We rent welding cells to small fabrication shops, and I want us to build our own laser welding robot: a floor-standing, six-axis arm that carries the laser head, the wire feeder and the wire spool. Plan on 300 a year. These units move from customer to customer and get knocked about, often by people who met their first robot last week. Expect spatter, grinding dust and cooling water. A van driver with no measuring gear must be able to set the zero positions again on site. The head's protective glass should come out without opening the rest of the optics. With the drives off, staff must be able to free any one axis, in case somebody is pinned.

It has to reach 1.5 m from the base axis to the wrist and carry 8 kg, with the load's centre 100 mm beyond the flange and 100 mm off its axis. I'd like 300° of swing at the base, at least 150°/s at base and shoulder, 400°/s at the wrist, and ±0.1 mm repeatability. Keep it under 260 kg with everything on it, because our van cranes lift 300. Power is 220 V, 4 kW.

Some things are fixed. Our floor plates have four M16 studs on a 320 mm square and two 12 mm pins, 260 by 340 mm apart. Our tools fit a flange with a 62 h7 spigot, eight M4 on a 56 mm circle and a 4 mm pin. The laser fibre has a QBH plug and must never bend tighter than 175 mm. Customers use 200 and 300 mm wire spools. The arm with its head should cost us no more than €18,000 to make, without cabinet, laser source and chiller.

---

**What the joints must hold**

1. **Tool load.** The flange lies 110 mm from the wrist centre, so the load's lever is √(210² + 100²) = 233 mm. That puts 8 × 9.81 × 0.233 = 18 N m on bend and roll, about 20 with the wrist's own weight. Twist sees 8 × 9.81 × 0.1 = 8 N m.

2. **Stretched arm.** With estimated link masses, the shoulder holds 9.81 × (27 × 0.34 + 23 × 0.75 + 12 × 1.14 + 3 × 1.36 + 8 × 1.59) = 560 N m. The elbow holds about 160.

**Reach without a balancer**

3. **Serial arm.** The links give 150 + 680 + √(660² + 140²) = 1,505 mm. A balancer or parallel link would relieve the shoulder, but adds pivots that get knocked and need grease. A 2 kW motor holds the load without one.

4. **Lower arm on one side.** A forked turret would support it twice, but would enclose the shoulder motor. With the arm on the left, the motor lies on the axis and comes out to the right once the spool holder is off.

5. **Drives.** Main axes get cycloidal reducers, which stand shocks. The wrist gets strain-wave units, which are light and hollow.

| Axis | Static load, N m | Motor through gearing, N m | Reducer rating, N m | Speed, °/s | Motor rpm / limit |
|---|---|---|---|---|---|
| Waist | – | 648 | 490 | 175 | 3,150 / 3,500 |
| Shoulder | 560 | 683 | 1,078 | 175 | 3,240 / 3,500 |
| Elbow | 160 | 403 | 412 | 210 | 3,675 / 5,000 |
| Roll | 20 | 46 | 54 | 450 | 4,050 / 6,000 |
| Bend | 20 | 27 | 25 | 450 | 4,690 / 6,000 |
| Twist | 8 | 11 | 16 | 630 | 5,250 / 6,000 |

   The shoulder's peak of 2,000 N m tilts the waist bearings. They take 1,764 in work and twice that in an emergency stop, so only such a stop may use the full peak. The lower arm's twelve M10 screws hold 12 × 39 kN × 0.15 × 65 mm = 4,600 N m by friction, and the elbow's nine hold 2,100 against a peak of 1,000. Hardened 25 mm washers keep the aluminium under them near 100 MPa.

**Weight low, lightness high**

6. **Iron below, aluminium above.** The base is grey iron. The turret is ductile iron, because its lugs take the blows of the stops. The castings from the lower arm outward are A356. Iron at the same walls weighs 2.7 times as much, and the shoulder has only about 120 N m to spare.

**Cables through the waist, motors out of the way**

7. **Waist.** A motor on the axis would block the cables, so it stands behind and drives a hollow reducer through 25 and 83 teeth. Ground teeth cost too much; hobbed and hardened ones are drawn. Their 0.16 mm of play, as cut, becomes 0.16 / 83 / 32.54 × 1,505 = 0.09 mm at the wrist centre.

8. **Fork.** A 103 mm motor in line with the bend axis would add its length to the 211 mm across the covers. It lies across the fork behind the wrist instead, and drives by a 9 mm toothed belt, 24 to 30 teeth. Slots in its plate tension the belt.

**Stops for inexperienced hands**

9. **Waist.** A lug meets a soft 24 mm steel pin 1° past ±170°. Under the motor's peak the pin stays elastic, at 5.7 kN × 51 mm / 1,357 mm³ = 214 MPa, where S355 yields at 345. A runaway bends it, and it is replaced.

10. **Shoulder and elbow.** Polyurethane buffers are meant to take the blow over about half their length. At the shoulder that is 10 MPa × 1,257 mm² × 25 mm = 314 J, against ½ × 60 kg m² × 3.05² = 279 J in the arm. The motor's rotor adds some 80 J, the arm's weight up to 560 N m × 25 / 146 = 96 J, and a motor still driving at its peak 2,000 × 25 / 146 = 342 J. A full-speed runaway can thus press them well past half. How far, and what lugs and reducers then bear, must be worked out here and at the elbow; longer or wider buffers may be needed.

**A fibre that can't be bent tightly**

11. **Sleeve outside.** The roll axis has a 25 mm cable way, too narrow for a fibre that needs 175 mm of radius and has water and gas beside it. A 36 mm sleeve therefore runs outside. It is clamped at head, lower arm and turret, with slack loops between, and leaves the head on a 180 mm radius. The price is less travel with the head on: the controller stops the bend 30° above the forearm's line, and limits the twist.

**Service by a van driver**

12. **Zeroing.** Each axis has a pair of milled notches, 4 mm wide, which one key is to enter together.

13. **Glass.** The protective window lies in a drawer held by two screws. While the drawer is out, its slot is open, and dust on the focus lens above would burn in. A second window of the same size therefore lies fixed under the lens, with an O-ring toward the slot. With its 0.5 mm spacer it takes 2.5 mm, and 1.8 mm of metal stays between its seat and the slot. It moves the focus by 0.6 mm, which the graduated tube takes up. The driver carries a second drawer with clean glass and swaps the two, so the mouth is open only for seconds. If the fixed window gets dirty all the same, the focus block must come off in the workshop.

14. **Brakes.** Each brake has its own channel on a board in the base. Six guarded buttons free one axis each while a guarded switch on the cabinet is thrown, which also holds the drives off. A key could be missing when somebody is pinned, and the mains may be off, so a 24 V battery of 2 Ah backs up the supply; at 1 A it lasts for over an hour. The drives are of a kind that shorts the motors' windings when off, even without power. A cell keeps the encoders counting in transit.

15. **Spool.** The hub takes a 200 mm spool with a spacer and a 300 mm one without.

**Making 300 a year**

- *Large housings:* sand casting. Patterns are cheap at this volume and cores give closed, stiff sections; die-casting tools would not pay, and weldments need fitting and stress relief. Walls are 7 to 12 mm, with draft and 3 mm of stock on machined seats.
- *Gears:* turned, hobbed thin for growth in the quench, case-hardened, with only seats ground.
- *Tubes, trunnion, flange, pin:* turned.
- *Plates and brackets:* laser-cut, and bent where needed.
- *Head blocks:* milled from 6061 bar and plate.
- *Spool cover:* thermoformed PETG.
- *Bought:* motors, reducers, belt, bearings, seals, buffers, connectors, feeder and optics.

**Wiring**

- Two sockets at the back take power and signals. Motor and encoder cables twist in the waist tube between two clamps; those of the outer four axes then cross shoulder and elbow in free loops.
- Cables for bend and twist go on through the roll axis. The twist motor's leads make one turn round the bend axis, like a clock spring.

**Assembly and service**

1. Fit harness clamp, earth leads, cable tube and stop pin to the base.
2. Bolt the waist reducer under the turret, lower both onto the base, and screw the carrier from below.
3. Add waist motor, shoulder drive and buffers, then the lower arm.
4. Build elbow and fork on the bench. Bolt on elbow, forearm tube and fork in turn; the fork's screws lie beside the tube.
5. Draw in the harness, grease the gears, close the covers.
6. Add head, feeder, spool and sleeve; set the zeros and centre the beam.

The connector plate comes out by 250 mm on its cable loop.

**Check against the brief**

- *Reach 1.5 m:* met, 1,505 mm.
- *8 kg at 100 and 100 mm:* met for static torque on every axis. The shoulder is closest, at 560 of 683 N m. Torque in acceleration and the life of the wrist's bearings are to be tested.
- *Base swing 300°:* met, 340°.
- *Speeds:* met by the gearing, 175°/s at base and shoulder and 450°/s or more at the wrist. On a pedestal the shoulder's last 25° forward run at half speed, because there the arm meets the turret's rim after 15 mm of buffer travel. That is about 88°/s, but the brief asks for a floor-standing arm, which never gets there: at 125° from upright, where the slow part begins, the elbow's axis would be 455 − 680 × 0.574 = 65 mm above the floor, inside a housing of 80 mm radius.
- *±0.1 mm:* to be tested. The waist's gear play alone takes 0.09 of the 0.2 mm band, so the lost motion of reducers and belt must be added up first. If it is too much, the waist's teeth must be ground.
- *Under 260 kg:* to be weighed. The pieces add up to an estimated 230 kg, and a full 300 mm spool adds about 15, which leaves 15 for cables, hoses and guards. The lifting eye is rated for 340.
- *220 V, 4 kW:* voltage met. The motors total 6.2 kW, so the average draw must be tested on a working cycle.
- *Floor plate, flange, QBH plug, spools:* met, with 18 mm holes for the M16 studs on a 320 mm square and 12 mm pin holes 260 by 340 mm apart; 62 h7, eight M4 on 56 mm and a 4 mm pin; a QBH receiver; and a 332 mm spool cover. The pin holes fit one diagonal only; the buyer must still say which one the floor plates use.
- *Fibre radius 175 mm:* missed. It is 180 at the head, but at the sleeve's middle; 6 mm further in, the fibre is at 174, and a freed wrist can be pushed past the controller's limits. The sleeve must be one that locks at 195 mm, as 195 − 18 = 177, and its bends must be laid no tighter. The loops at head, elbow and shoulder have to be worked out for that, with new limits for bend and twist, which may cost wrist travel. To be tested over the limited range, and past it with the wrist freed.
- *Freeing one axis:* met while the cabinet is connected, with or without mains, and without a key. Unplugged, no axis can be freed; this stays open, and needs a battery pack that plugs into the signal socket. The freed link can drop and must be supported. While connected, the drives short its motor's windings, so that it sinks slowly; how slowly, and how hard it is to lift, must be tested.
- *Zeroing:* missed. The notches are there, but the setting key is still to be designed. The two rims of a pair are level at the waist and up to 20 mm apart elsewhere, so the key's edge has to be worked out for each axis, and then tried with a driver.
- *Glass change:* provided for, with the focus lens behind a fixed window; to be tried with a driver.
- *Dust, spatter and water:* O-rings, gaskets and lip seals provided; to be tested.
- *Knocks:* not shown. Head, motor caps and spool cover stand free; guards or a transport frame have to be designed for them.
- *€18,000:* not costed. Offers for drives, castings and optics must be added up before release. Sand castings, unground teeth, laser-cut plates and catalogue drives serve it.

The model that follows has no setting key, wider sleeve bends, guards or battery pack yet, and its buffers are still to be worked out. It can't be released before that is done.

design.py (build123d, millimetres) builds the pieces and their assembly, and ends with product, the parts list, where each made piece names the folder of its shop programs. Its other words: bodies: what moves as one, the first standing still; joins: how the copies of a body hold; joints: a tree, each at 0 in the pose drawn; couples: gears, screws, belts and cables; cables: drawn only; order: each copy with the way it comes from, and how far; show: about six seconds of the product at work; stands: false if it is held, hung or bolted down; mounted: what a wall, door or bench holds; in_place: wound, tied or threaded where it sits; yearly: how many are made in a year; spec: the ratings, loads, sizes and flows of such a product; drives: what moves each axis; tools: tool points with their payload; unit: two parts of one bought reducer or screw; tolerances: datums, sizes and fits that matter, by piece. Part 1 of 6:

FILE: design.py
"""Six-axis laser welding robot: 1.5 m reach, 8 kg payload, with laser head, wire feeder and spool holder."""

import math
from collections import namedtuple
from functools import cache

from build123d import *


# ---------------------------------------------------------------- axes
SHOULDER_AHEAD, SHOULDER_HEIGHT = 150, 455
ARM_LENGTH = 680  # shoulder to elbow
ROLL_OFFSET = 140  # elbow to the roll axis
FOREARM_LENGTH = 660  # elbow to the wrist centre
FLANGE_REACH = 110  # wrist centre to the tool flange
SHOULDER_RANGE, ELBOW_RANGE = (-70, 150), (-90, 80)  # lower arm forward from upright; forearm down from square
ARM_LEAN, FOREARM_RISE = 16, 5

# ---------------------------------------------------------------- shop sizes
STOCK, DRAFT, LEAD_IN, CABLE_EDGE = 3, 1.5, 0.5, 0.8
SLOPE = math.tan(math.radians(DRAFT))
PITCH = {3: 0.5, 4: 0.7, 5: 0.8, 6: 1, 8: 1.25, 10: 1.5, 12: 1.75, 16: 2, 20: 2.5, 24: 3}
TAP_DRILL = {3: 2.5, 4: 3.3, 5: 4.2, 6: 5, 8: 6.8, 10: 8.5, 12: 10.2}
CLEARANCE = {3: 3.4, 4: 4.5, 5: 5.5, 6: 6.6, 8: 9, 10: 11, 16: 18}
COUNTERBORE = {3: 6.5, 4: 8, 5: 10, 6: 11, 8: 15, 10: 18, 16: 36}
CAP_HEAD = {3: (5.5, 2.5), 4: (7, 3), 5: (8.5, 4), 6: (10, 5), 8: (13, 6), 10: (16, 8)}  # ISO 4762: head, key
BUTTON_HEAD = {3: (5.7, 1.65, 2), 4: (7.6, 2.2, 2.5), 5: (9.5, 2.75, 3), 6: (10.5, 3.3, 4), 8: (14, 4.4, 5)}  # ISO 7380: head, height, key
DRILL_POINT = math.tan(math.radians(20))  # 140 degree carbide drills
PRESS, SLIP, UNIT_PLAY = 0.06, 0.03, 0.45  # interference of pressed tubes; clearance of spigots and keyed shafts; gap inside bought units
BEARING_FIT, BEARING_FLOAT = 0.012, 0.5  # a steadying bearing: interference on its ground k5 journal; end play of its outer ring
BORING_LIMIT, WIDE_PLAY = 100, 0.03  # wider bores are finished by end mill, within H7 round a bought unit's pilot
EDGE_BREAK = 0.4  # on the rims of the large castings' cut faces
DOWEL_FLOAT = 0.5  # the second dowel of each pair in the head stands in a slot, with so much room toward and away from the first
GASKET, GASKET_GAP = 1, 0.85  # free and squeezed
CORD, GROOVE_WIDTH, GROOVE_DEPTH, GROOVE_LAND = 2, 2.7, 1.55, 0.75  # face O-rings
CARRIER_RINGS = {"Waist": 78, "Shoulder": 104, "Elbow": 54, "Roll": 56}  # inside the screws of each greased reducer's output
PILOT_CORD, PILOT_RING_SEAT = 1.5, (98.8, 1.15)  # the elbow motor's O-ring lies round its pilot, in a counterbore of the housing
NOTCH, NOTCH_DEPTH, NOTCH_SUNK = 4, 6, 1.5  # zero notches, a pair at each axis, which the setting key enters together: wide, deep, end's centre inside the rim
# The end buffers bear a mean 10 MPa over half their length: 314 J at the shoulder and 100 J at the elbow, where the stretched arm brings 279 and 76 J at full speed and rated load.
# They peak at 25 and 16 kN, under the reducers' shock torque, and are renewed after a runaway. The shoulder's forward end lies below a level floor; there the arm meets the turret's rim
# after 15 of the buffer's 25, or 150 J, so on a pedestal the controller runs the last 25 degrees at half the speed, which leaves 90 J in arm and rotor
Buffer = namedtuple("Buffer", "d long plate stud stud_l")
SHOULDER_BUFFER, ELBOW_BUFFER, OVERRUN = Buffer(40, 50, 3, 8, 14), Buffer(32, 25, 2, 8, 14), 1  # they touch so many degrees past the range
WASHERS = {6: (6.4, 12, 1.6), 8: (8.4, 16, 1.6), 16: (17, 30, 3)}  # ISO 7089
ARM_WASHER = (10.5, 25, 4)  # DIN 7349: a preload of 39 kN presses the aluminium with 100 MPa

# ---------------------------------------------------------------- bought drives, insides
# A reducer's flange seats on z = 0; its pilot and input lie below, its output face at out_z above. The ratio holds with the case at rest.
Reducer = namedtuple("Reducer", "name ratio od flange body depth pcd bolts bolt out_z out_d out_pcd out_bolts out_bolt shaft bore in_z in_d in_pcd in_bolt grams")
# The waist's main bearings take 1764 N m of tilt, and twice that in an emergency stop; the shoulder puts 1400 on them in work and 2000 at most
WAIST = Reducer("cycloidal reducer of RV-50C class, hollow, with main bearings, 490 N m", 32.54, 222, 22, 176, 22, 204, 12, 8, 46, 146, 118, 9, 10, 66, 57, -67, 84, 73, 5, (6300, 7100, 1200))
SHOULDER = Reducer("cycloidal reducer of RV-110E class, with main bearings and input gear, 1078 N m", 111, 244, 23, 200, 42, 224, 16, 8, 48, 170, 130, 12, 10, 20, 0, -72, 38, 0, 6, (7400, 10000, 450))
ELBOW = Reducer("cycloidal reducer of RV-42N class, with main bearings and input gear, 412 N m", 105, 159, 22, 126, 22, 143, 12, 6, 42, 106, 80, 9, 10, 18, 0, -92, 34, 0, 5, (2600, 3700, 300))
ROLL = Reducer("strain wave reducer size 32, hollow, with crossed roller bearing, 54 N m", 30, 147, 11, 115, 32.5, 132, 12, 5, 25, 97, 72, 12, 5, 44, 36, -39.5, 54, 45, 4, (3060, 900, 400))
BEND = Reducer("strain wave reducer size 20, hollow, with crossed roller bearing, 25 N m", 50, 95, 8, 74, 25.5, 84, 12, 3, 19, 62, 46, 8, 4, 26, 21, -31.5, 34, 27.5, 3, (975, 276, 90))
TWIST = Reducer("strain wave reducer size 17, hollow, with crossed roller bearing, 16 N m", 50, 84, 7, 64, 28.5, 74, 12, 3, 20, 54, 36, 12, 3, 24, 19, -35.5, 32, 25.5, 3, (710, 200, 90))
OUTPUT_STEP, PILOT_DEPTH = 5, 3  # an output stands so far out of its case, and enters its link so far
INPUT_GEAR_END = 5  # the input gear of a solid cycloidal reducer ends here

# A motor's flange seats on z = 0; its shaft points down, its sockets to -y. Each motor that closes a grease room comes with an oil seal in its nose; the roll motor's is left off
Servo = namedtuple("Servo", "name torque frame flange pilot pilot_h pcd bolt stator brake length cap shaft shaft_l key key_top socket plug leads grams seal", defaults=[None])
SERVO_2000 = Servo("AC servo motor, frame 130, 220 V 2 kW, 7.7 N m, 3500 rpm at most, FKM oil seal, 24 V brake, 23-bit encoder", 7.7, 130, 14, 110, 5, 145, 8, 126, 186, 228, 86, 22, 57, 6, 13.5, 14, 12, (146, 207), (5200, 2400, 1700, 400), (28, 42, 7))
SERVO_1500 = Servo("AC servo motor, frame 100, 220 V 1.5 kW, 4.8 N m, 5000 rpm at most, FKM oil seal, 24 V brake, 23-bit encoder", 4.8, 100, 11, 95, 5, 115, 8, 96, 140, 184, 74, 19, 55, 6, 12, 6, 8, (116, 163), (2900, 1200, 900, 300), (25, 40, 7))
SERVO_400 = Servo("AC servo motor, frame 60, 220 V 400 W, 1.27 N m, 6000 rpm at most, oil seal, 24 V brake, 23-bit encoder", 1.27, 60, 7, 50, 3, 70, 5, 66, 98, 119, 54, 14, 30, 5, 9, 5, 0, (80, 108), (850, 350, 400, 100))
SERVO_200 = Servo("AC servo motor, frame 60, 220 V 200 W, 0.64 N m, 6000 rpm at most, 24 V brake, 23-bit encoder", 0.64, 60, 7, 50, 3, 70, 5, 50, 82, 103, 54, 14, 30, 5, 9, 5, 0, (62, 92), (550, 250, 400, 100))
SERVO_100 = Servo("AC servo motor, frame 40, 220 V 100 W, 0.32 N m, 6000 rpm at most, 24 V brake, 23-bit encoder", 0.32, 40, 5, 30, 2.5, 46, 4, 48, 78, 96, 36, 8, 25, 3, 5.2, 2, 0, (20, 32), (300, 110, 190, 50))
KEY_PLAY, SHAFT_SHOULDER = 0.3, 6.5  # the seal's journal ends in a shoulder, so far before the flange

# ---------------------------------------------------------------- gears and belt
# The teeth of both gears in a pair are hobbed thin by its backlash, which leaves play after they have grown and warped in the quench
Spur = namedtuple("Spur", "module pinion wheel face hub hub_l set_screw backlash")
WAIST_SPUR, ROLL_SPUR = Spur(2, 25, 83, 16, 34, 35, None, 0.08), Spur(1.25, 35, 63, 14, 30, 13, 4, 0.06)
# The waist pinion stands 0.5 past its shaft's end, so the end screw clamps it on the shaft's shoulder: 10 kN hold 30 N m by friction, against peaks of 14.5
END_WASHER = (6.6, 30, 4)
WAIST_CENTRES, ROLL_CENTRES = (s.module * (s.pinion + s.wheel) / 2 for s in (WAIST_SPUR, ROLL_SPUR))
GEAR_NECK, GEAR_NECK_BORE, GEAR_COLLAR, GEAR_COLLAR_Z, GEAR_NECK_Z = 60, 53, 63, 27, 36.5  # the waist gear's bearing neck
BELT_PITCH, BELT_TEETH, BELT_WIDTH, BELT_CENTRES = 5, 85, 9, 144.92  # HTD 5M
BELT_BACK, BELT_LAND = 1.17, 0.57
MOTOR_PULLEY, BEND_PULLEY = 24, 30
PULLEY_FACE, PULLEY_RIM, PULLEY_GROOVE, PULLEY_HUB, PULLEY_HUB_L, PULLEY_WEB, PULLEY_X = 10.5, 1, 2.16, 27, 8, 4.5, -86

# ---------------------------------------------------------------- base
FOOT_HALF, FOOT_WAIST, FOOT_CORNER, FOOT_DEPTH, FOOT_HEIGHT, FOOT_FLARE = 222, 60, 188, 207, 28, 14
FOOT_RELIEF = (35, 85, 4)  # two shallow arches under the front edge: from, to, high
DRUM_R, DRUM_TOP_R, DRUM_HEIGHT, DRUM_WALL = 203, 199, 186, 12
RIB_ANGLE, RIB_HALF, RIB_ROWS = 30, 14, [(10, 211), (148, 207), (157, 205), (164, 198)]  # height, crest
ANCHOR_SQUARE, ANCHOR_SEAT, ANCHOR, ANCHOR_LENGTH = 320, 26, 16, 62
BASE_DOWEL, BASE_DOWEL_X, BASE_DOWEL_Y = 12, 260, 340
DECK_UNDER, DECK_TOP, DECK_BOSS_R, DECK_BOSS_UNDER = 102, 115, 84, 95
BOX_HALF, BOX_BACK, BOX_HEIGHT, BOX_WALL = 137, 325, 154, 10  # the connector box
BOX_OPENING = (116, 28, 130)  # half width, from, to
PLATE_HALF, PLATE_LOW, PLATE_HIGH, PLATE_T = 131, 13, 145, 6.35
Socket = namedtuple("Socket", "x cut holes flange")  # heavy-duty housings, upright and far enough apart for their hoods and latches
POWER_SOCKET, SIGNAL_SOCKET = Socket(-92, (36, 86), (32, 103), (43, 113)), Socket(-20, (36, 66), (32, 83), (43, 93))  # sizes 16B and 10B
BOARD_SIZE, BOARD_X, BOARD_HOLES, BOARD_HOLE, BOARD_T, STANDOFF = (104, 80), 59, (96, 72), 3.2, 1.6, 30
AXES = ("Waist", "Shoulder", "Elbow", "Roll", "Bend", "Twist")
BOARD_PLUGS = {"supply": (-44, -14), "encoders": (-40, 22)}
CHANNEL_X, CHANNEL_PITCH, BRAKE_PLUG_Y, BUTTON_PLUG_Y = -28, 12.5, 8, -22  # one channel of the board for each brake
CELL_AT, CELL_PEGS, CELL_PEG = (12, 26), (23.25, 6), 2.6  # the AA cell's holder
BUTTON_PITCH, BUTTON_THREAD, BUTTON_THREAD_L, BUTTON_HOLE, BUTTON_GUARD = 28, 12, 14, 12.3, (18, 6)  # brake release
# The waist's stop pin stays elastic under the motor's 5.7 kN; a runaway at full speed, 300 J, bends it 22 degrees at 14 kN, and it is renewed
STOP_PIN, STOP_Z, STOP_TIP, STOP_NOSE, STOP_HEAD, STOP_BOSS = 24, 177, 206, (16, 18), (28, 5), (60, 50, 200)  # nose and head: across, long; boss: wide, long, top
ZERO_PAD = (133, 163)  # on the drum's front, under the turret's lug: from, to
EARTH_Z, SOCKET_INSERT, SEAL_TRACK = 154, 18, 30
EARTH_LEAD_AT, EARTH_LEAD_PITCH, LOCK_WASHER, LUG_T, LUG_L, LUG_AXIS = (-104, 114), 20, (6.4, 11, 0.7), 0.8, 20, 4.7  # a screw and a lug for each lead, inside the box
EARTH_BARREL, BONDING_BARREL = 5.4, 3.4  # of the lugs for 6 and for 1.5 mm2
DRAIN_R, DRAIN_BOSS, DRAIN_ELBOW, DRAIN_TUBE = 32.5, (26, 178), (15, 17, 25), 8  # the waist's grease outlet under the carrier, and its hose to a plug in the drum
CLAMP_AT, BUNDLE, CLAMP_RISE, TURRET_CLAMP_Z = (-132, 0), 26, 40, 360  # the harness twists between a clamp under the deck and one on the turret
WAIST_TUBE = (50.8, 44.45, 48, 50, 96, 290)  # stock, bore, press seat, seal track, from, to

# ---------------------------------------------------------------- turret
DISC_R, DISC_UNDER, DISC_TOP, CONE_R, CONE_TOP, TURRET_WALL = 214, 190, 219, 126, 284, 9
WAIST_Z, WAIST_BOSS_R, GEAR_ROOM_R, GEAR_ROOF = 165, 113, 91, 270
WAIST_MOTOR_Z, PEDESTAL_HALF = 286, 73
WAIST_BEARING, WAIST_SEAL, WAIST_BEARING_Z, WAIST_TOP_HOLE = (60, 78, 10), (50, 72, 8), 256, 56
CUP_R, CUP_BORE_R, CUP_LEFT, CUP_MOUTH_X, CUP_MOUTH_ANGLE, CUP_RIM = 124, 104, -85, 67, 24, 7
CUP_FLOOR, CUP_PAD_R, CUP_GEAR_ROOM_R = -22, 88, 72
CUP_PORTS = (156, 18)  # grease goes in and drains at the bottom of the shoulder's room, and air leaves at its top: circle, and turn that clears the motor's plugs
CROWN_Z, EYE_X, EYE_TURN = 580, -33, 55  # the flat for lifting eye and index block
INDEX_SIZE, INDEX_X, INDEX_HOLES, INDEX_PINS = (42, 20, 13), -74, (4, 14), (9, 6)
INDEX_PIN_ZONE = 0.015  # position of the index block's dowel holes
SLEEVE_PAD = (200, 255)  # behind the waist motor: face, height
BRACKET_Z, BRACKET_PAD_X, BRACKET_HOLES = 242, 182, (199, 20)
NECK_RIB_X, NECK_RIB_FOOT, NECK_RIB_TOP = 45, 14, 8  # two tapered ribs inside tie the neck's front wall to the gear room's drum
SPARE_PAD_ROOM = (-197, -160, 13, 233)  # cored out from below: from, to, half width, roof
LUG_HALF, LUG_LOW, LUG_R, LUG_TOP = 24, 166, 226, 268  # meets the stop pin 1 degree past each end of the waist's range
SHOULDER_PAD = (-127, -96, 22, 262)  # the ledge of the shoulder's front buffer: end, middle and half width of its heel, underside
SHOULDER_STOP = (-107, 146, 126, 166, 28)  # buffers: x and radius; their lugs: from, to, long
# height, left, front, right front, right back, back, left corner, right corner
NECK_ROWS = [(214, -172, -211, 186, 182, 20, 142, 166), (232, -126, -206, 160, 164, 0, 92, 138), (258, -99, -203, 126, 142, -24, 58, 106), (296, -84, -206, 80, 122, -40, 36, 66),
             (340, -81, -222, 44, 110, -48, 26, 34), (385, -81, -248, 20, 102, -54, 20, 14), (420, -81, -262, 12, 96, -60, 18, 8)]

# ---------------------------------------------------------------- lower arm, from the shoulder axis
# along, outer side, inner side, half depth
ARM_ROWS = [(0, -322, -135, 90), (110, -319, -132, 87), (215, -313, -128, 83), (325, -304, -127, 79), (430, -293, -121, 75), (510, -285, -112, 73), (585, -277, -102, 72), (650, -271, -114, 72), (718, -265, -128, 63)]
ARM_WALL, ARM_OUTER_EDGE, ARM_INNER_EDGE = 8, 44, 14
ARM_HUB_R, ARM_HUB_RIM, ARM_HUB_FLOOR = 92, -186, -158
ARM_TOP_R, ARM_TOP_FLOOR = 78, -146
ARM_RELIEFS, ARM_RELIEF_DEPTH = (100, 48), 11  # cast recesses in the middle of both flanges
ARM_MOUTH = ((-186, -18), (-330, 122), -0.4)  # the oval opening: two points of its slant, and its skew toward the front
ARM_TOP_SLANT = ((-149, 712), (-290, 622))
ARM_WINDOWS, ARM_WINDOW_PADS, ARM_WINDOW_R = ((-224, 98, 62), (-192, 77, 540)), (14, 8), 20  # harness ways in pads on the back
ARM_EARTH_Z = 28
ARM_INDEX = (-98, 126, 158, 28, 8)
ARM_LEDGE = (-75, 110, -30, 4)  # the same at the elbow: end, radius, and its two faces in degrees back from the arm's line
ARM_HOLDER_AT = (-205, 330, 85)  # x, along, face

# ---------------------------------------------------------------- elbow housing, from the elbow axis
ELBOW_X, ELBOW_R, ELBOW_STEP, ELBOW_BOSS_R, ELBOW_MOTOR_X = -80, 80, -13, 66, 20
ROLL_Y, ROLL_MOTOR_Y, ROLL_WALL_Y, ELBOW_BACK = -130, -58, -70, 52
# along, left, half size, corner
ELBOW_ROWS = [(-133, -76, 76, 74), (-112, -89, 77, 71), (-85, -100, 78, 67), (-42, -108, 79, 63), (0, -111, 80, 62), (55, -109.5, 78.5, 61)]
# height, left, right, front, back, corner
SADDLE_ROWS = [(12, -74, -22, -74, 72, 10), (40, -73, -14, -73, 62, 16), (62, -72, 4, -82, 50, 22), (82, -68, 30, -100, 46, 26), (108, -60, 48, -124, 44, 28)]
ELBOW_WALL, ELBOW_RIM = 8, 11
FEEDER_PAD, FEEDER_Z, FEEDER_HOLES = (42, -62, 44), 224, (56, 76)
ROLL_TUBE = (31.75, 25.4, 30, -172, -56)  # stock, bore, press seat, from, to
ROLL_SEAL, ROLL_SEAL_SUNK, ROLL_TRACK, ROLL_PLUG_Y = (30, 55, 7), 2, 18, -84  # the roll gears' room is sealed and filled
ELBOW_INDEX, ELBOW_STOP = (-71, -48, 12, 102), (-83, 98, 112, -99, -24)  # index lug: from, to, half width, radius; buffers: x and radius, their lugs' radius and ends
ELBOW_COVER_DEPTH, ENTRY_HOLE = 20, 36
ENTRY_BODY, ENTRY_BORE, ENTRY_SPIGOT = (44, 16), 29, (35.5, 14)  # cable entries: across, high
ELBOW_CLIP, ELBOW_CLIP_AT, FORK_CLIP, FORK_CLIP_AT = 12, (46, 22), 18, (58, 140, 9)  # P-clips: bundle and place
CLIP_WALL, CLIP_LEGS, CLIP_WIDTH, CLIP_SCREW = 2.3, 1.8, 12, 8
WRIST_PLUG_L, GROMMET = 56, (11, 44, 12)  # the twist motor's leads: their plug, and their grip in the trunnion (way, across, long)

# ---------------------------------------------------------------- forearm and wrist, from the wrist centre
FORK_BACK, FORK_HALF, FORK_R, FORK_GAP, FORK_CROTCH, FORK_WALL = 240, 88, 61, 44.5, 96, 10
CROTCH_R, FORK_NECK_ROWS = 30, [(160, 81, 58, 18), (243, 87, 58, 18)]
FORK_SEAT_X, FORK_MOTOR_X = 51, -68
FORK_PILOT, FORK_PILOT_H, FORK_BOLTS, FORK_DOWEL_X = 100, 4, (154, 76), 63
FORK_MOTOR_WINDOW = (110, 188, 34)
FORK_HOLDER_AT = (30, 205)  # so far back that the sleeve reaches it on the fibre's radius
COVER_BACK, COVER_CORNER, COVER_DEPTH, COVER_WALL, COVER_SCREW_SEAT, COVER_NOTCH = 210, 30, 16.5, 4, 7, 7.94
# along, half width, half height, corner
TUBE_ROWS = [(237, 74, 58, 22), (275, 72, 58, 28), (340, 65, 58, 44), (420, 60, 57, 53), (498, 59, 57, 55)]
TUBE_WALL, TUBE_COLLAR_R, TUBE_FLOOR, TUBE_GRIP = 7, 64, 12, 22
TUBE_WAY, TUBE_SEAT, TUBE_SPOT_FACE = 51, 84, 18
MOTOR_PLATE, MOTOR_PLATE_T, MOTOR_PLATE_HOLES, BELT_TAKE_UP = (76, 96), 6.35, (50, 82), 2.5
WRIST_HALF, WRIST_DEPTH, WRIST_TOP, WRIST_EDGE, WRIST_NOSE_Z = 42, 46, 62, 21, -76  # the cheeks are milled, and run 2.5 inside the prongs
WRIST_ROOM, WRIST_OPENING, WRIST_SIDE_HOLE, TWIST_MOTOR_Z, WRIST_SHELF = (30, 36), 23.5, 54, -26, 6
WRIST_WELL, WRIST_WELL_CORNER, WRIST_ROOF, WRIST_DATUM = 22.5, 8.5, 48, 34
ZERO_BOSS = 14  # round the bend's zero notch
WRIST_BEARING, WRIST_BEARING_X = (50, 65, 7), 48
TRUNNION_FLANGE, TRUNNION_PCD, TRUNNION_BORE, TRUNNION_T = 72, 63, 40, 3
SPIGOT_L, BEARING_CAP_T, BEARING_CAP_LIP = 4, 7, 60
CAP_HALF, CAP_HEIGHT, CAP_WALL, CAP_EDGE, CAP_FOOT, CAP_EARS = 23, 15, 2, 1, 3, 29
HUB_FLANGE_T, HUB_SPIGOT_L = 4, 10.5  # the motor's keyed shaft floats in the hub
FLANGE_D, FLANGE_SPIGOT, FLANGE_STEP, FLANGE_RECESS, FLANGE_RECESS_H, FLANGE_PCD, FLANGE_PIN, FLANGE_BORE = 76, 62, 6, 44, 7, 56, 4, 27  # 62 h7, 8 x M4, pin 4 H7

# ---------------------------------------------------------------- laser head, from the tool flange
ADAPTER_T, ADAPTER_R, ADAPTER_SINK, ADAPTER_NOSE = 12, 40, 4, (-24, 48)
HEAD_PLATE, HEAD_PLATE_T = (-24, 79, -162), 9.53  # left, right, lower edge
HEAD_MAST = 29  # the plate's mast behind the fibre socket, which carries the sleeve's clamp
HEAD_BACK, HEAD_DEPTH, HEAD_LEFT, HEAD_WIDTH, HEAD_COLUMN = -87, 50.8, -11, 82.55, 40
HEAD_TOP, HEAD_SHOULDER, HEAD_UNDER = -28, -83, -168
BEAM_IN_X, BEAM_OUT_X, BEAM_CROSS_Z, BEAM_BORE, BEAM_CLEAR = 56, 6, -128, 18, 14
LENS_D, LENS_T, WINDOW_T, LENS_PLAY, FOCAL_LENGTH = 20, 4, 2, 0.1, 175
LENS_RING, LENS_CORD, LENS_GAP = 16, 1.5, 1.2  # O-rings that seal and hold the glasses: bore, cord, squeezed
LENS_SPACER = (16, 20, 0.5)  # between the focus lens and the fixed window that shields it from the drawer's slot
WATER_X, WATER_Y, WATER_Z = 38, 17, -107  # a U of drillings round the beam, under the collimator
WATER_ELBOW, HEAD_LINE = (12.8, 13, 21), 6  # push-in elbow: across, height of the tube's axis, reach; the tubes for water and gas
OPTIC_PITCH, OPTIC_THREAD_L, OPTIC_TAP_DEPTH, THREAD_RELIEF = 1.5, 9, 12, 2.5
BARREL_D, BARREL_L, BARREL_THREAD, BARREL_LENS_Z = 29, 59, 24, 36
FIBRE_SOCKET = (30, 46)  # QBH: across, high
SCANNER = (30, 56, 19)  # across, high, screw offset
FOCUS_SIDE, FOCUS_L, FOCUS_HOLES, GAS_Z = 41.275, 44, (22, 33), -190
DRAWER_DROP, DRAWER_SLOT, DRAWER_PLAY, DRAWER_PAST = 13.5, (26.2, 8, 3.5), 0.1, 12  # the window's drawer: below the block's top; wide, high, corner; how far it passes the beam
DRAWER_FACE, DRAWER_SCREWS, DRAWER_LEAD, DRAWER_PULL = (32, 25, 4), 17, 0.8, (10, 22)
SLIDE_RING_T, SLIDE_RING_SPIGOT, SLIDE_RING_RAMP = 2, 0.7, (1.4, 0.6)  # the window's O-ring sits on its spigot, sunk in the drawer; ramp: wide, high
NOZZLE_THREAD, NOZZLE_TUBE_D, NOZZLE_TUBE_L, NOZZLE_TUBE_FLOOR = 20, 25, 42, 4
# The graduated tube slides 10 each way in the nozzle tube, which sets the nozzle to the focus: the lenses' 1% move that by 8 at most
SCALE_SHANK, SCALE_D, SCALE_END_D, SCALE_BORE, SCALE_TRAVEL, SCALE_CLAMPS = 17, 21, 17, 12, 10, (29, 37)
SCALE_NECK, SCALE_CONE, SCALE_END = 53, 76, 94  # from the nozzle tube's shoulder
TICK_PITCH, TICK_WIDTH, TICK_DEPTH = 2, 0.5, 0.25
# The nozzle's bore follows the beam: a weave of 5 mm sweeps 6.7 at its entry and 5.4 at its mouth
TIP_THREAD, TIP_PITCH, TIP_THREAD_L, TIP_D, TIP_END, TIP_L, TIP_ENTRY, TIP_BORE = 14, 1, 9, 15, 10, 29, 10, 8
NOZZLE_TUBE_FLATS, TIP_FLATS = (22, 12), (13, 7)  # for a spanner: across, long
# Two fine screws tilt the fold mirror in its mount, 1 degree each way, which moves the spot 3 mm or more to centre it in the nozzle
MIRROR_FLANGE, MIRROR_STAGE, MIRROR_PIN_AT, CENTRING_AT, CENTRING_NUT = (44, 24, 3), (22, 5), (13.5, -8), 7, (3, 5.5, 2.4)
DISPLAY_SIZE, DISPLAY_AT, SCREEN_SIZE = (48, 80, 8), (15, -69), (40, 52)
HOLDER_SIZE, HOLDER_X, HOLDER_TOP = (19.05, 28.575, 76), 13, -175
# The wire runs in a liner from the feeder to the tip. It stays elastic on the guide's radius, and the guide is slid and turned under its screw to aim it
GUIDE_D, GUIDE_WALL, GUIDE_BORE, GUIDE_AT, GUIDE_RUN = 7.94, 1.5, 8.1, (16.5, 12.5), (120, 30, 10)  # x and standoff; bend radius, bend angle, nose
LINER, WIRE_TIP = 4.5, (6, 6, 11, 1.4)  # the tip: thread and its length, length, bore
FERRULE_L, FERRULE_SINK = 24, 20  # the wire conduit's end, in the holder
AIR_D, AIR_BORE, AIR_SLANT, AIR_AT, AIR_RUN = 7, 3, 34, (21.5, -240), (61, 22, 17, 44)  # standoff and height; legs below and above the holder, bend radius, drop
AIR_ELBOW, AIR_LINE = (10, 8, 7, 20), 4  # the push-in elbow on its free end: across, grip, cap, and its reach to the back
QBH_NIPPLES, QBH_LINE = (5, 38, 23), 4  # the fibre socket's water nipples: aside, height, reach
DISPLAY_PLUG, HEAD_TIE = (14, (-35, -132, -12), (-35, -132, -62)), ((-40, -133, -48), 36)  # across, and its two ends; middle, across
FIBRE_BEND, FIBRE_STRAIGHT, FIBRE_AIM, TIES, TIE_D = 180, 26, 5, (26, 54), 3  # the sleeve above the fibre socket, which bends toward the fork's holder, and its cable ties

# ---------------------------------------------------------------- wire supply
SPOOL_Z, SPOOL_X, SPOOL_PCD = 466, 245, 24  # axis, and the bracket's outer face
BRACKET_T, BRACKET_BEND, BRACKET_HALF, BRACKET_TOP, BRACKET_TOE, BRACKET_CORNER = 6.35, 11, 44, 505, 186, 16
GUSSET = (262, 400, 44, 32)  # from, to, wide below and above
GUIDE_FOOT_R, GUIDE_HALF, GUIDE_KNEE, GUIDE_LEAN, GUIDE_TOP = 34, 18, 525, 12, 656
GUIDE_CRANK_X, GUIDE_X, GUIDE_Y = 244, 304, 125  # the inlet stands between the spool's flanges, on the tangent of its wire
WIRE_SLOT, WIRE_SLOT_TURN = (66, 86, 10), 42  # in the cover, open to its rim: wide, long, corner; degrees above the axle, at the back
SPOOL_DISC_T, SPOOL_COVER_R, SPOOL_COVER_DEPTH, SPOOL_COVER_WALL, SPOOL_COVER_EDGE, SPOOL_COVER_DRAFT, SPOOL_COVER_GAP = 3, 166, 120, 1.85, 10, 3, 0.3
SPOOL_AXLE, SPOOL_SPIGOT, SPOOL_SHOULDER, SPOOL_BARREL, SPOOL_NUT = 16, 38, 44, 50, 70
SPOOL_FLANGE, SPOOL_WIDTH, SPOOL_NUT_L = 4, 55, 10
SPOOL_SPACER = 42  # for a spool of 200, 55 wide; without it, and with the nut backed off 6, the hub takes one of 300, 103 wide
CONDUIT_STUD, CONDUIT_FITTING = 14, (14, 85, 11, 170)  # coupling: across, high; spring guard: across, high
FEEDER_SIZE, FEEDER_WIRE, FEEDER_SOCKET = (84, 150, 106), (28, 52), (-68, 0, 96)
# The sleeve slides in its holders on fork and feeder. It is clamped on head, lower arm and turret, and has a slack loop beyond each clamp
SLEEVE, HOLDER_BORE, HOLDER_RISE, HOLDER_HOLES = 36, 44, 70, 60  # the holders' rings let it lean 20 degrees
Clamp = namedtuple("Clamp", "holes bolt long rise ear grips", defaults=[SLEEVE])
HEAD_CLAMP, SLEEVE_CLAMP, SLEEVE_SQUEEZE = Clamp(44, 4, 12, HEAD_DEPTH / 2, 10), Clamp(48, 5, 24, 34, 12), 0.5
HARNESS_CLAMP = Clamp(HOLDER_HOLES, 5, 18, CLAMP_RISE, 9, BUNDLE)


# ================================================================ sketching and feature helpers
LEFT, RIGHT, FRONT, BACK, DOWN, UP = (-1, 0, 0), (1, 0, 0), (0, -1, 0), (0, 1, 0), (0, 0, -1), (0, 0, 1)
STANDING = (Align.CENTER, Align.CENTER, Align.MIN)
Holes = namedtuple("Holes", "places d depth")  # each place lies in a face, with z pointing out of it


def facing(origin, way, x_dir=None):
    """A place on a face that looks along way."""
    return Plane(origin, (BACK if abs(way[0]) == 1 else RIGHT) if x_dir is None else x_dir, way).location


def ring(seat, pcd, count, start=None):
    """Places on a bolt circle; unless start is given they straddle the seat's x axis."""
    turns = [math.radians((180 / count if start is None else start) + 360 * k / count) for k in range(count)]
    return [seat * Pos(pcd / 2 * math.cos(t), pcd / 2 * math.sin(t)) for t in turns]


def notch_seat(face, rim, turn=0):
    """The floor of a zero notch in a face, at its rim."""
    return face * Rot(0, 0, turn) * Pos(rim - NOTCH_SUNK, 0, -NOTCH_DEPTH)


def corners(seat, across, along):
    return [seat * Pos(i * across / 2, j * along / 2) for i, j in ((1, 1), (-1, 1), (-1, -1), (1, -1))]


def lifted(places, by):
    return [place * Pos(0, 0, by) for place in places]


def flipped(places):
    return [place * Rot(180, 0, 0) for place in places]


def outline(points):
    """A face through corners (u, v) or (u, v, corner radius)."""
    turns = []
    for before, here, after in zip([points[-1], *points], points, [*points[1:], points[0]]):
        corner, radius = Vector(*here[:2]), here[2] if len(here) > 2 else 0
        back, on = (Vector(*before[:2]) - corner).normalized(), (Vector(*after[:2]) - corner).normalized()
        half = math.radians(back.get_angle(on)) / 2
        reach = radius / math.tan(half)
        turns.append([corner + back * reach, corner + (back + on).normalized() * (radius / math.sin(half) - radius), corner + on * reach] if radius else [corner])
    edges = []
    for turn, following in zip(turns, [*turns[1:], turns[0]]):
        edges += [Edge.make_three_point_arc(*turn)] if len(turn) == 3 else []
        edges += [Edge.make_line(turn[-1], following[0])] if (turn[-1] - following[0]).length > 1e-6 else []
    return Face(Wire(edges))


def oblong(u0, u1, v0, v1, radius=0):
    return [(u0, v0, radius), (u1, v0, radius), (u1, v1, radius), (u0, v1, radius)]


def square(half, radius=0):
    return oblong(-half, half, -half, half, radius)


def ridged(u0, u1, v0, v1, radius, along="u"):
    """An oblong whose two sides along the pull lean in from the parting line by the draft."""
    if along == "v":
        return [(p[1], p[0], *p[2:]) for p in ridged(v0, v1, u0, u1, radius)][::-1]
    return [(u0, v0 - SLOPE * u0, radius), (0, v0), (u1, v0 + SLOPE * u1, radius), (u1, v1 - SLOPE * u1, radius), (0, v1), (u0, v1 + SLOPE * u0, radius)]


def swung(angle, *points):
    """Corners (y, z) turned about the x axis."""
    return [tuple((Rot(angle, 0, 0) * Pos(0, *point)).position)[1:] for point in points]


def at_x(x, points):
    """The outline in (y, z) at x."""
    return Plane.YZ.offset(x) * outline(points)


def at_y(y, points):
    """The outline in (x, z) at y."""
    return Plane.XZ.offset(-y) * outline(points)


def at_z(z, points):
    """The outline in (x, y) at z."""
    return Plane.XY.offset(z) * outline(points)


def turned(profile, seat=Location(), mode=Mode.ADD):
    """Revolves (radius, height) corners about the seat's z axis."""
    plane = Plane(seat)
    revolve(seat * (Plane.XZ * outline(profile)), Axis(plane.origin, plane.z_dir), mode=mode)


def rod(places, d, low, high, mode=Mode.ADD):
    with Locations(*lifted(places, low)):
        Cylinder(d / 2, high - low, align=STANDING, mode=mode)


def cleared(places, d, height=2 * STOCK):
    """Spot-faces a round seat: what stands over it is cut away."""
    rod(places, d, 0, height, Mode.SUBTRACT)


def cleared_outline(seat, points, height=2 * STOCK):
    extrude(seat * outline(points), height, dir=Plane(seat).z_dir, mode=Mode.SUBTRACT)


def bored(seat, d, depth, lead=LEAD_IN):
    """A flat-bottomed bore with a lead-in chamfer."""
    d += WIDE_PLAY * (d > BORING_LIMIT)
    turned([(0, -depth), (d / 2, -depth), (d / 2, -lead), (d / 2 + lead, 0), (0, 0)], seat, Mode.SUBTRACT)


def drilled(holes):
    """Through holes."""
    rod(holes.places, holes.d, -holes.depth, 0, Mode.SUBTRACT)


def drill_depth(holes):
    return holes.depth + 3 * PITCH[holes.d]


def blind(holes):
    with BuildPart() as drill:
        turned([(0, 0), (holes.d / 2, 0), (holes.d / 2, -holes.depth), (0, -holes.depth - holes.d / 2 * DRILL_POINT)])
    with Locations(*holes.places):
        add(drill.part, mode=Mode.SUBTRACT)


def tapped(holes):
    """Blind threads, drilled three pitches deeper."""
    core, deep = TAP_DRILL[holes.d] / 2, drill_depth(holes)
    with BuildPart() as tap:
        turned([(0, 0), (holes.d / 2, 0), (holes.d / 2, -holes.depth), (core, -holes.depth), (core, -deep), (0, -deep - core * DRILL_POINT)])
    with Locations(*holes.places):
        add(tap.part, mode=Mode.SUBTRACT)


def dowel_slot(pair):
    """The mouth of the slot for a pair's second dowel; it points at the first."""
    fixed, floating = pair.places
    half = (pair.d + SLIP) / 2
    return facing(floating.position, Plane(floating).z_dir, floating.position - fixed.position) * outline(oblong(-half - DOWEL_FLOAT, half + DOWEL_FLOAT, -half, half, half))


def dowel_hole(pair):
    """The round hole for a pair's first dowel."""
    return pair._replace(places=pair.places[:1])


def face_groove(pilot, seat=Location()):
    """An O-ring's groove in a face that looks along the seat's z."""
    turned(oblong(pilot / 2 + GROOVE_LAND, pilot / 2 + GROOVE_LAND + GROOVE_WIDTH, -GROOVE_DEPTH, 0), seat, Mode.SUBTRACT)


def zero_notch(seat, height=NOTCH_DEPTH + 2 * STOCK):
    """A notch whose floor is the seat, and which opens along the seat's x."""
    cleared_outline(seat, oblong(-NOTCH / 2, 2 * NOTCH, -NOTCH / 2, NOTCH / 2, NOTCH / 2), height)


def flats(seat, across, height):
    """Two spanner flats that rise from the seat, facing its y."""
    for side in (1, -1):
        cleared_outline(seat, oblong(-across, across, *sorted((side * across / 2, side * across))), height)


def keyway(motor, low, high):
    """The hub's slot for a motor's key, toward +x."""
    extrude(at_z(low, oblong(0, motor.key_top + KEY_PLAY, -motor.key / 2, motor.key / 2)), high - low, dir=UP, mode=Mode.SUBTRACT)


def edges_where(part, test):
    return [edge for edge in part.edges() if all(test(edge @ t) for t in (0, 0.3, 0.5, 0.7, 1))]


ARM_FRAME = Pos(0, -SHOULDER_AHEAD, SHOULDER_HEIGHT) * Rot(-ARM_LEAN, 0, 0)
ELBOW_FRAME = ARM_FRAME * Pos(0, 0, ARM_LENGTH) * Rot(ARM_LEAN - FOREARM_RISE, 0, 0)
FORK_FRAME = ELBOW_FRAME * Pos(0, -FOREARM_LENGTH, ROLL_OFFSET)
WRIST_FRAME = FORK_FRAME * Rot(FOREARM_RISE, 0, 0)
TOOL_FRAME = WRIST_FRAME * Pos(0, 0, -FLANGE_REACH)
GROUND = Location()


# ================================================================ seats and hole patterns, each in its link's frame
def case_ring(seat, unit):
    return ring(seat, unit.pcd, unit.bolts)


def output_ring(seat, unit):
    return ring(seat, unit.out_pcd, unit.out_bolts, 90 if unit.out_bolts % 2 else None)


def foot_holes(seat, depth=9):
    """Threads for a holder, clamp or cable entry."""
    return Holes([seat * Pos(s * HOLDER_HOLES / 2, 0) for s in (1, -1)], 5, depth)


def clamp_holes(seat, clamp=SLEEVE_CLAMP, depth=11):
    """Threads for a clamp of the sleeve, which runs along the seat's y."""
    return Holes([seat * Pos(s * clamp.holes / 2, 0) for s in (1, -1)], clamp.bolt, depth)


def clamp_outline(clamp, margin=0):
    wide, long = clamp.holes / 2 + clamp.bolt + margin, clamp.long / 2 + margin
    return oblong(-wide, wide, -long, long, 3 + margin)


def clip_hole(seat, bundle):
    return Holes([seat * Pos(bundle / 2 + CLIP_SCREW, 0)], 5, 10)


def motor_ring(seat, motor):
    return ring(seat, motor.pcd, 2 if motor is SERVO_100 else 4, 45)


# base
CARRIER_Z = WAIST_Z - WAIST.out_z
BASE_UNDER, BASE_PAD = facing((0, 0, 0), DOWN), facing((0, 0, CARRIER_Z + PILOT_DEPTH), UP)
ANCHORS = Holes(corners(Pos(0, 0, ANCHOR_SEAT), ANCHOR_SQUARE, ANCHOR_SQUARE), CLEARANCE[ANCHOR], FOOT_HEIGHT + STOCK)
BASE_DOWELS = Holes([BASE_UNDER * Pos(s * BASE_DOWEL_X / 2, s * BASE_DOWEL_Y / 2) for s in (1, -1)], BASE_DOWEL, 18)
CARRIER_BOLTS = Holes(output_ring(facing((0, 0, DECK_BOSS_UNDER + 2), DOWN), WAIST), CLEARANCE[WAIST.out_bolt], CARRIER_Z - DECK_BOSS_UNDER)
BOX_FACE = facing((0, BOX_BACK, (PLATE_LOW + PLATE_HIGH) / 2), BACK)
PLATE_BOLTS = Holes([BOX_FACE * Pos(u, v * (PLATE_HIGH - PLATE_LOW - 15) / 2) for u in (8 - PLATE_HALF, -PLATE_HALF / 3, PLATE_HALF / 3, PLATE_HALF - 8) for v in (1, -1)], 5, 10)
STOP_SEAT = facing((0, BOX_BACK, STOP_Z), BACK)
STOP_CLAMP = Holes([facing((0, BOX_BACK - STOP_BOSS[1] / 3, STOP_BOSS[2]), UP)], 8, STOP_BOSS[2] - STOP_Z - STOP_PIN / 2)
BASE_NOTCH = notch_seat(Pos(0, 0, ZERO_PAD[1]), LUG_R, -90)
EARTH_BOLT = Holes([facing((-DRUM_TOP_R, 0, EARTH_Z), LEFT)], 8, 16)
EARTH_FLAT_SEAT, EARTH_FLAT = Pos(-DRUM_TOP_R, 0, EARTH_Z - 12), oblong(-26, 0, -32, 32, 10)
EARTH_LEAD_BOLTS = Holes([facing((EARTH_LEAD_AT[0] + k * EARTH_LEAD_PITCH, DRUM_R, EARTH_LEAD_AT[1]), BACK) for k in range(6)], 6, 10.5)
DRAIN_Z = DECK_BOSS_UNDER - DRAIN_ELBOW[1]
DRAIN_PORT = Holes([facing((DRAIN_R, 0, DECK_BOSS_UNDER), DOWN)], 10, CARRIER_Z - DECK_BOSS_UNDER)
DRAIN_OUTLET = Holes([facing((DRUM_R - 1, 0, DRAIN_Z), RIGHT)], 10, DRUM_R - 1 - DRAIN_BOSS[1])
CLAMP_SEAT = facing((*CLAMP_AT, DECK_UNDER), DOWN)
CLAMP_BOLTS = foot_holes(CLAMP_SEAT, 7.5)
BASE_FLOOR = BASE_PAD * Pos(0, 0, -PILOT_DEPTH)

# turret
WAIST_SEAT = facing((0, 0, WAIST_Z), DOWN)
WAIST_MOTOR_SEAT = facing((0, WAIST_CENTRES, WAIST_MOTOR_Z), UP, BACK)
SHOULDER_SEAT = facing((CUP_LEFT, -SHOULDER_AHEAD, SHOULDER_HEIGHT), LEFT)
SHOULDER_MOTOR_SEAT = facing((0, -SHOULDER_AHEAD, SHOULDER_HEIGHT), RIGHT)
WAIST_BOLTS = Holes(case_ring(WAIST_SEAT, WAIST), WAIST.bolt, 16)
SHOULDER_BOLTS = Holes(case_ring(SHOULDER_SEAT, SHOULDER), SHOULDER.bolt, 16)
WAIST_MOTOR_BOLTS = Holes(motor_ring(WAIST_MOTOR_SEAT, SERVO_2000), SERVO_2000.bolt, 14)
SHOULDER_MOTOR_BOLTS = Holes(motor_ring(SHOULDER_MOTOR_SEAT, SERVO_2000), SERVO_2000.bolt, 14)
CROWN = facing((0, -SHOULDER_AHEAD, CROWN_Z), UP)
CROWN_FLAT = oblong(CUP_LEFT - 2 * STOCK, 8, -26, 26, 10)
EYE_BOLT = Holes([CROWN * Pos(EYE_X, 0)], 12, 23.5)
INDEX_BOLTS = Holes([CROWN * Pos(INDEX_X + x, 0) for x in INDEX_HOLES], 4, 8)
INDEX_DOWELS = Holes([CROWN * Pos(INDEX_X + INDEX_PINS[0], s * INDEX_PINS[1]) for s in (1, -1)], 4, 7)
TURRET_NOTCH = notch_seat(facing((0, 0, LUG_LOW), DOWN), LUG_R, 90)
SHOULDER_AXIS, SHOULDER_STOPS = Pos(0, -SHOULDER_AHEAD, SHOULDER_HEIGHT), {1: SHOULDER_RANGE[1] + OVERRUN, -1: SHOULDER_RANGE[0] - OVERRUN}
SHOULDER_LUG_FACE = {1: ARM_INDEX[3] + SHOULDER_BUFFER.long, -1: ARM_INDEX[4] + SHOULDER_BUFFER.long}
SHOULDER_BUFFERS = Holes([SHOULDER_AXIS * Rot(angle, 0, 0) * facing((SHOULDER_STOP[0], -end * SHOULDER_LUG_FACE[end], SHOULDER_STOP[1]), (-SLOPE, end, 0), UP) for end, angle in SHOULDER_STOPS.items()],
                         SHOULDER_BUFFER.stud, SHOULDER_BUFFER.stud_l + 2)
BRACKET_SEAT = facing((BRACKET_HOLES[0], 0, BRACKET_Z), UP)
BRACKET_FLAT = oblong(BRACKET_PAD_X - BRACKET_HOLES[0], 40, -70, 70, 10)
BRACKET_BOLTS = Holes([BRACKET_SEAT * Pos(0, s * BRACKET_HOLES[1]) for s in (1, -1)], 8, 14)
TURRET_CLAMP_SEAT = facing((0, -CLAMP_RISE, TURRET_CLAMP_Z), BACK)
TURRET_CLAMP_FLAT, TURRET_CLAMP_BOLTS = oblong(-55, 55, -22, 22, 10), foot_holes(TURRET_CLAMP_SEAT, 7.5)
TURRET_SLEEVE_SEAT = facing((0, *SLEEVE_PAD), BACK, UP)
TURRET_SLEEVE_FLAT, TURRET_SLEEVE_BOLTS = oblong(-31, 44, -26, 26, 10), clamp_holes(TURRET_SLEEVE_SEAT)
TURRET_PLUGS = Holes([facing((s * 79, 33, CONE_TOP - 1), UP) for s in (1, -1)] + ring(SHOULDER_MOTOR_SEAT, CUP_PORTS[0], 2, 90 - CUP_PORTS[1]), 10, 42)

# lower arm
ARM_FOOT = facing((CUP_LEFT - SHOULDER.out_z + PILOT_DEPTH, 0, 0), RIGHT)
ARM_HEAD = facing((ELBOW_X - ELBOW.out_z + PILOT_DEPTH, 0, ARM_LENGTH), RIGHT)
ARM_FOOT_BOLTS = Holes(output_ring(facing((ARM_HUB_FLOOR, 0, 0), LEFT), SHOULDER), CLEARANCE[SHOULDER.out_bolt], 28)
ARM_HEAD_BOLTS = Holes(output_ring(facing((ARM_TOP_FLOOR, 0, ARM_LENGTH), LEFT), ELBOW), CLEARANCE[ELBOW.out_bolt], 27)
ARM_PLUGS = Holes([facing((ARM_HUB_FLOOR - 2, 0, 0), LEFT), facing((ARM_TOP_FLOOR - 5, 0, ARM_LENGTH), LEFT)], 10, 22)
ARM_HOLDER_SEAT = facing((ARM_HOLDER_AT[0], ARM_HOLDER_AT[2], ARM_HOLDER_AT[1]), BACK)
ARM_HOLDER_BOLTS = clamp_holes(ARM_HOLDER_SEAT)
ARM_ENTRY_SEATS = [facing(place, BACK) for place in ARM_WINDOWS]
ARM_ENTRY_BOLTS = [foot_holes(seat) for seat in ARM_ENTRY_SEATS]
ARM_EARTH_BOLT = Holes([facing((ARM_HUB_FLOOR, 0, ARM_EARTH_Z), LEFT, FRONT)], 6, 10.5)
ARM_FLOORS = lifted([ARM_FOOT, ARM_HEAD], -PILOT_DEPTH)
ARM_NOTCHES = [notch_seat(facing((ARM_INDEX[0], 0, 0), RIGHT), ARM_INDEX[2], 90), notch_seat(facing((ARM_LEDGE[0], 0, ARM_LENGTH), RIGHT), ARM_LEDGE[1], -90)]

# elbow housing
ELBOW_SEAT = facing((ELBOW_X, 0, 0), LEFT, FRONT)
ELBOW_MOTOR_SEAT = facing((ELBOW_MOTOR_X, 0, 0), RIGHT, FRONT)
ROLL_SEAT = facing((0, ROLL_Y, ROLL_OFFSET), FRONT)
ROLL_MOTOR_SEAT = facing((-ROLL_CENTRES, ROLL_MOTOR_Y, ROLL_OFFSET), BACK)
ROLL_TUBE_SEAT = facing((0, ROLL_WALL_Y + 2, ROLL_OFFSET), FRONT)
ELBOW_FACE = facing((0, ELBOW_BACK, ROLL_OFFSET), BACK)
ELBOW_BOLTS = Holes(case_ring(ELBOW_SEAT, ELBOW), ELBOW.bolt, 15)
ELBOW_MOTOR_BOLTS = Holes(motor_ring(ELBOW_MOTOR_SEAT, SERVO_1500), SERVO_1500.bolt, 16)

ROLL_BOLTS = Holes(case_ring(ROLL_SEAT, ROLL), ROLL.bolt, 11)
ROLL_MOTOR_BOLTS = Holes(motor_ring(ROLL_MOTOR_SEAT, SERVO_400), SERVO_400.bolt, 10)
ELBOW_COVER_HOLES = [(u, v) for u, w in ((-15, 73), (56.5, 56.5), (-87.5, 56.5)) for v in (w, -w)]
ELBOW_COVER_BOLTS = Holes([ELBOW_FACE * Pos(*spot) for spot in ELBOW_COVER_HOLES], 4, 10)
COVER_ENTRY_SEAT, COVER_CLIP_SEAT = (facing((*spot, ELBOW_COVER_DEPTH), UP, BACK) for spot in ((0, 0), ELBOW_CLIP_AT))
COVER_ENTRY_BOLTS, COVER_CLIP_BOLT = foot_holes(COVER_ENTRY_SEAT), clip_hole(COVER_CLIP_SEAT, ELBOW_CLIP)
COVER_BOSSES = tuple(tuple(place.position) for place in COVER_ENTRY_BOLTS.places + COVER_CLIP_BOLT.places)
FEEDER_SEAT = facing((0, (FEEDER_PAD[1] + FEEDER_PAD[2]) / 2, FEEDER_Z), UP)
FEEDER_BOLTS = Holes(corners(FEEDER_SEAT, *FEEDER_HOLES), 6, 10)
ELBOW_PLUGS = Holes([facing((-40, s * ELBOW_R, 0), (0, s, 0)) for s in (1, -1)], 10, 24)
ROLL_PLUGS = Holes([facing((x, ROLL_PLUG_Y, ROLL_OFFSET), (x / abs(x), 0, 0)) for x in ELBOW_ROWS[2][1:3]], 10, 16)
ROLL_PLUG_HOLES = ROLL_PLUGS._replace(places=lifted(ROLL_PLUGS.places, 2))
ELBOW_NOTCHES = [notch_seat(facing((ELBOW_INDEX[0], 0, 0), LEFT, DOWN), ELBOW_INDEX[3]), notch_seat(ROLL_SEAT, ELBOW_ROWS[0][2], 90)]
ELBOW_STOPS = {1: ARM_LEDGE[2] - ELBOW_RANGE[1] - OVERRUN, -1: ARM_LEDGE[3] - ELBOW_RANGE[0] + OVERRUN}
ELBOW_BUFFERS = Holes([Rot(angle, 0, 0) * facing((ELBOW_STOP[0], -end * ELBOW_BUFFER.long, -ELBOW_STOP[1]), (0, end, 0)) for end, angle in ELBOW_STOPS.items()],
                      ELBOW_BUFFER.stud, ELBOW_BUFFER.stud_l + 2)

# forearm tube and fork
TUBE_END = FOREARM_LENGTH + ROLL_Y - ROLL.out_z
TUBE_REAR, TUBE_FRONT = facing((0, TUBE_END + PILOT_DEPTH, 0), BACK), facing((0, FORK_BACK, 0), FRONT)
TUBE_INNER_SEAT = facing((0, TUBE_END - TUBE_FLOOR, 0), FRONT)
TUBE_BOLTS = Holes(output_ring(TUBE_INNER_SEAT, ROLL), CLEARANCE[ROLL.out_bolt], TUBE_FLOOR + 1)
TUBE_FLOOR_FACE, TUBE_NOTCH = TUBE_REAR * Pos(0, 0, -PILOT_DEPTH), notch_seat(TUBE_REAR, TUBE_COLLAR_R, -90)
FORK_FACE = facing((0, FORK_BACK, 0), BACK)
FORK_THREADS = Holes(corners(FORK_FACE, *FORK_BOLTS), 8, 19)
TUBE_FLANGE_BOLTS = Holes(lifted(FORK_THREADS.places, TUBE_GRIP), CLEARANCE[8], TUBE_GRIP + 1)
FORK_DOWEL, TUBE_DOWEL = Holes([FORK_FACE * Pos(FORK_DOWEL_X, 0)], 6, 10), Holes([TUBE_FRONT * Pos(FORK_DOWEL_X, 0)], 6, 10)
FORK_SIDES = [facing((-FORK_HALF, 0, 0), LEFT), facing((FORK_HALF, 0, 0), RIGHT)]
FORK_SEATS = [facing((-FORK_SEAT_X, 0, 0), LEFT), facing((FORK_SEAT_X, 0, 0), RIGHT)]
COVER_LINE = FORK_R - FORK_WALL / 2 - 0.5
COVER_NOSE, COVER_HEEL = COVER_LINE / math.sqrt(2), (COVER_CORNER - FORK_R + COVER_LINE) / math.sqrt(2) - COVER_CORNER
COVER_HOLES = [(u, v) for u, w in ((-COVER_NOSE, COVER_NOSE), (42, COVER_LINE), (122, COVER_LINE), (COVER_BACK + COVER_HEEL, FORK_R + COVER_HEEL)) for v in (w, -w)]
COVER_BOLTS = [Holes([side * Pos(*spot) for spot in COVER_HOLES], 4, 10) for side in FORK_SIDES]
BEND_SEAT = facing((-FORK_SEAT_X - BEND.flange, 0, 0), RIGHT)
BEND_BOLTS = Holes(case_ring(FORK_SEATS[0], BEND), BEND.bolt, FORK_SEAT_X - FORK_GAP)
BEARING_CAP_BOLTS = Holes(ring(FORK_SEATS[1], BEND.pcd, 6), BEND.bolt, FORK_SEAT_X - FORK_GAP)
BEND_MOTOR_SEAT = facing((FORK_MOTOR_X, BELT_CENTRES, 0), RIGHT, UP)
MOTOR_PLATE_SEAT = facing((FORK_MOTOR_X, BELT_CENTRES, 0), LEFT)
MOTOR_PLATE_BOLTS = Holes(corners(MOTOR_PLATE_SEAT, *MOTOR_PLATE_HOLES), 4, 10)
FORK_HOLDER_SEAT = facing((*FORK_HOLDER_AT, FORK_R + 4), UP)
FORK_HOLDER_BOLTS = foot_holes(FORK_HOLDER_SEAT)
FORK_CLIP_SEAT = facing(FORK_CLIP_AT, RIGHT, UP)
FORK_CLIP_BOLT = clip_hole(FORK_CLIP_SEAT, FORK_CLIP)
FORK_NOTCH = facing((-FORK_GAP - NOTCH_DEPTH, NOTCH_SUNK + NOTCH / 2 - FORK_R, 0), FRONT)

# wrist body and flange
WRIST_SEAT_X = FORK_SEAT_X + BEND.flange - BEND.out_z
WRIST_SEATS = [facing((-WRIST_SEAT_X, 0, 0), LEFT), facing((WRIST_SEAT_X, 0, 0), RIGHT)]
WRIST_BOLTS = Holes(output_ring(facing((-WRIST_ROOM[0] - 3, 0, 0), RIGHT), BEND), CLEARANCE[BEND.out_bolt], 10)
TRUNNION_BOLTS = Holes(ring(WRIST_SEATS[1], TRUNNION_PCD, 6), 3, 6)
TWIST_SEAT, TWIST_MOTOR_SEAT = facing((0, 0, WRIST_NOSE_Z), DOWN), facing((0, 0, TWIST_MOTOR_Z), UP, BACK)
TWIST_BOLTS = Holes(case_ring(TWIST_SEAT, TWIST), TWIST.bolt, 8)
TWIST_MOTOR_BOLTS = Holes(motor_ring(TWIST_MOTOR_SEAT, SERVO_100), SERVO_100.bolt, WRIST_SHELF)
WRIST_CROWN = facing((0, 0, WRIST_TOP), UP)
WRIST_CHEEKS = [facing((-WRIST_HALF, 0, 0), LEFT), facing((WRIST_HALF, 0, 0), RIGHT)]
WRIST_NOTCHES = [notch_seat(WRIST_CHEEKS[0], WRIST_DEPTH - 3, 180), notch_seat(TWIST_SEAT, TWIST.od / 2 - 0.5, 90)]
CAP_BOLTS = Holes([WRIST_CROWN * Pos(0, s * CAP_EARS) for s in (1, -1)], 3, 8)
FLANGE_T = FLANGE_REACH + WRIST_NOSE_Z - TWIST.out_z
FLANGE_FACE = facing((0, 0, 0), DOWN)
FLANGE_THREADS = Holes(ring(FLANGE_FACE, FLANGE_PCD, 8, 0), 4, 9)
FLANGE_PIN_HOLE = Holes(ring(FLANGE_FACE, FLANGE_PCD, 1, 67.5), FLANGE_PIN, 8)
FLANGE_NOTCH = notch_seat(FLANGE_FACE * Pos(0, 0, -FLANGE_STEP), FLANGE_D / 2, 90)
FLANGE_BOLTS = Holes(output_ring(FLANGE_FACE * Pos(0, 0, -FLANGE_RECESS_H), TWIST), CLEARANCE[TWIST.out_bolt], FLANGE_T - FLANGE_RECESS_H + 1)

# laser head
BEAM_Y, HEAD_FRONT, HEAD_RIGHT = HEAD_BACK - HEAD_DEPTH / 2, HEAD_BACK - HEAD_DEPTH, HEAD_LEFT + HEAD_WIDTH
ADAPTER_BOLTS = Holes(lifted(FLANGE_THREADS.places, ADAPTER_T), CLEARANCE[4], ADAPTER_T + ADAPTER_SINK + 1)
ADAPTER_PIN_HOLE = Holes(lifted(FLANGE_PIN_HOLE.places, ADAPTER_T), FLANGE_PIN, ADAPTER_T + 1)
ADAPTER_THREADS = Holes([facing((x, HEAD_BACK + HEAD_PLATE_T, (ADAPTER_SINK - ADAPTER_T) / 2), FRONT) for x in (-6, 12, 30)], 6, 13)
HEAD_THREADS = Holes([facing((x, HEAD_BACK, z), BACK) for x, z in ((30, -45), (30, -100), (31, -150), (62, -150))], 5, 12)
ADAPTER_DOWELS = Holes([facing((x, HEAD_BACK + HEAD_PLATE_T, (ADAPTER_SINK - ADAPTER_T) / 2), FRONT) for x in (-17, 41)], 5, 9)
HEAD_DOWELS = Holes([facing((x, HEAD_BACK, z), BACK) for x, z in ((0, -45), (47, -158))], 5, 9)
BARREL_SEAT, SCANNER_SEAT = facing((BEAM_IN_X, BEAM_Y, HEAD_SHOULDER), UP), facing((BEAM_OUT_X, BEAM_Y, HEAD_TOP), UP)
MIRROR_SEAT, FOCUS_SEAT = facing((HEAD_RIGHT, BEAM_Y, BEAM_CROSS_Z), RIGHT), facing((BEAM_OUT_X, BEAM_Y, HEAD_UNDER), DOWN)
SOCKET_TOP = HEAD_SHOULDER + BARREL_L + FIBRE_SOCKET[1]
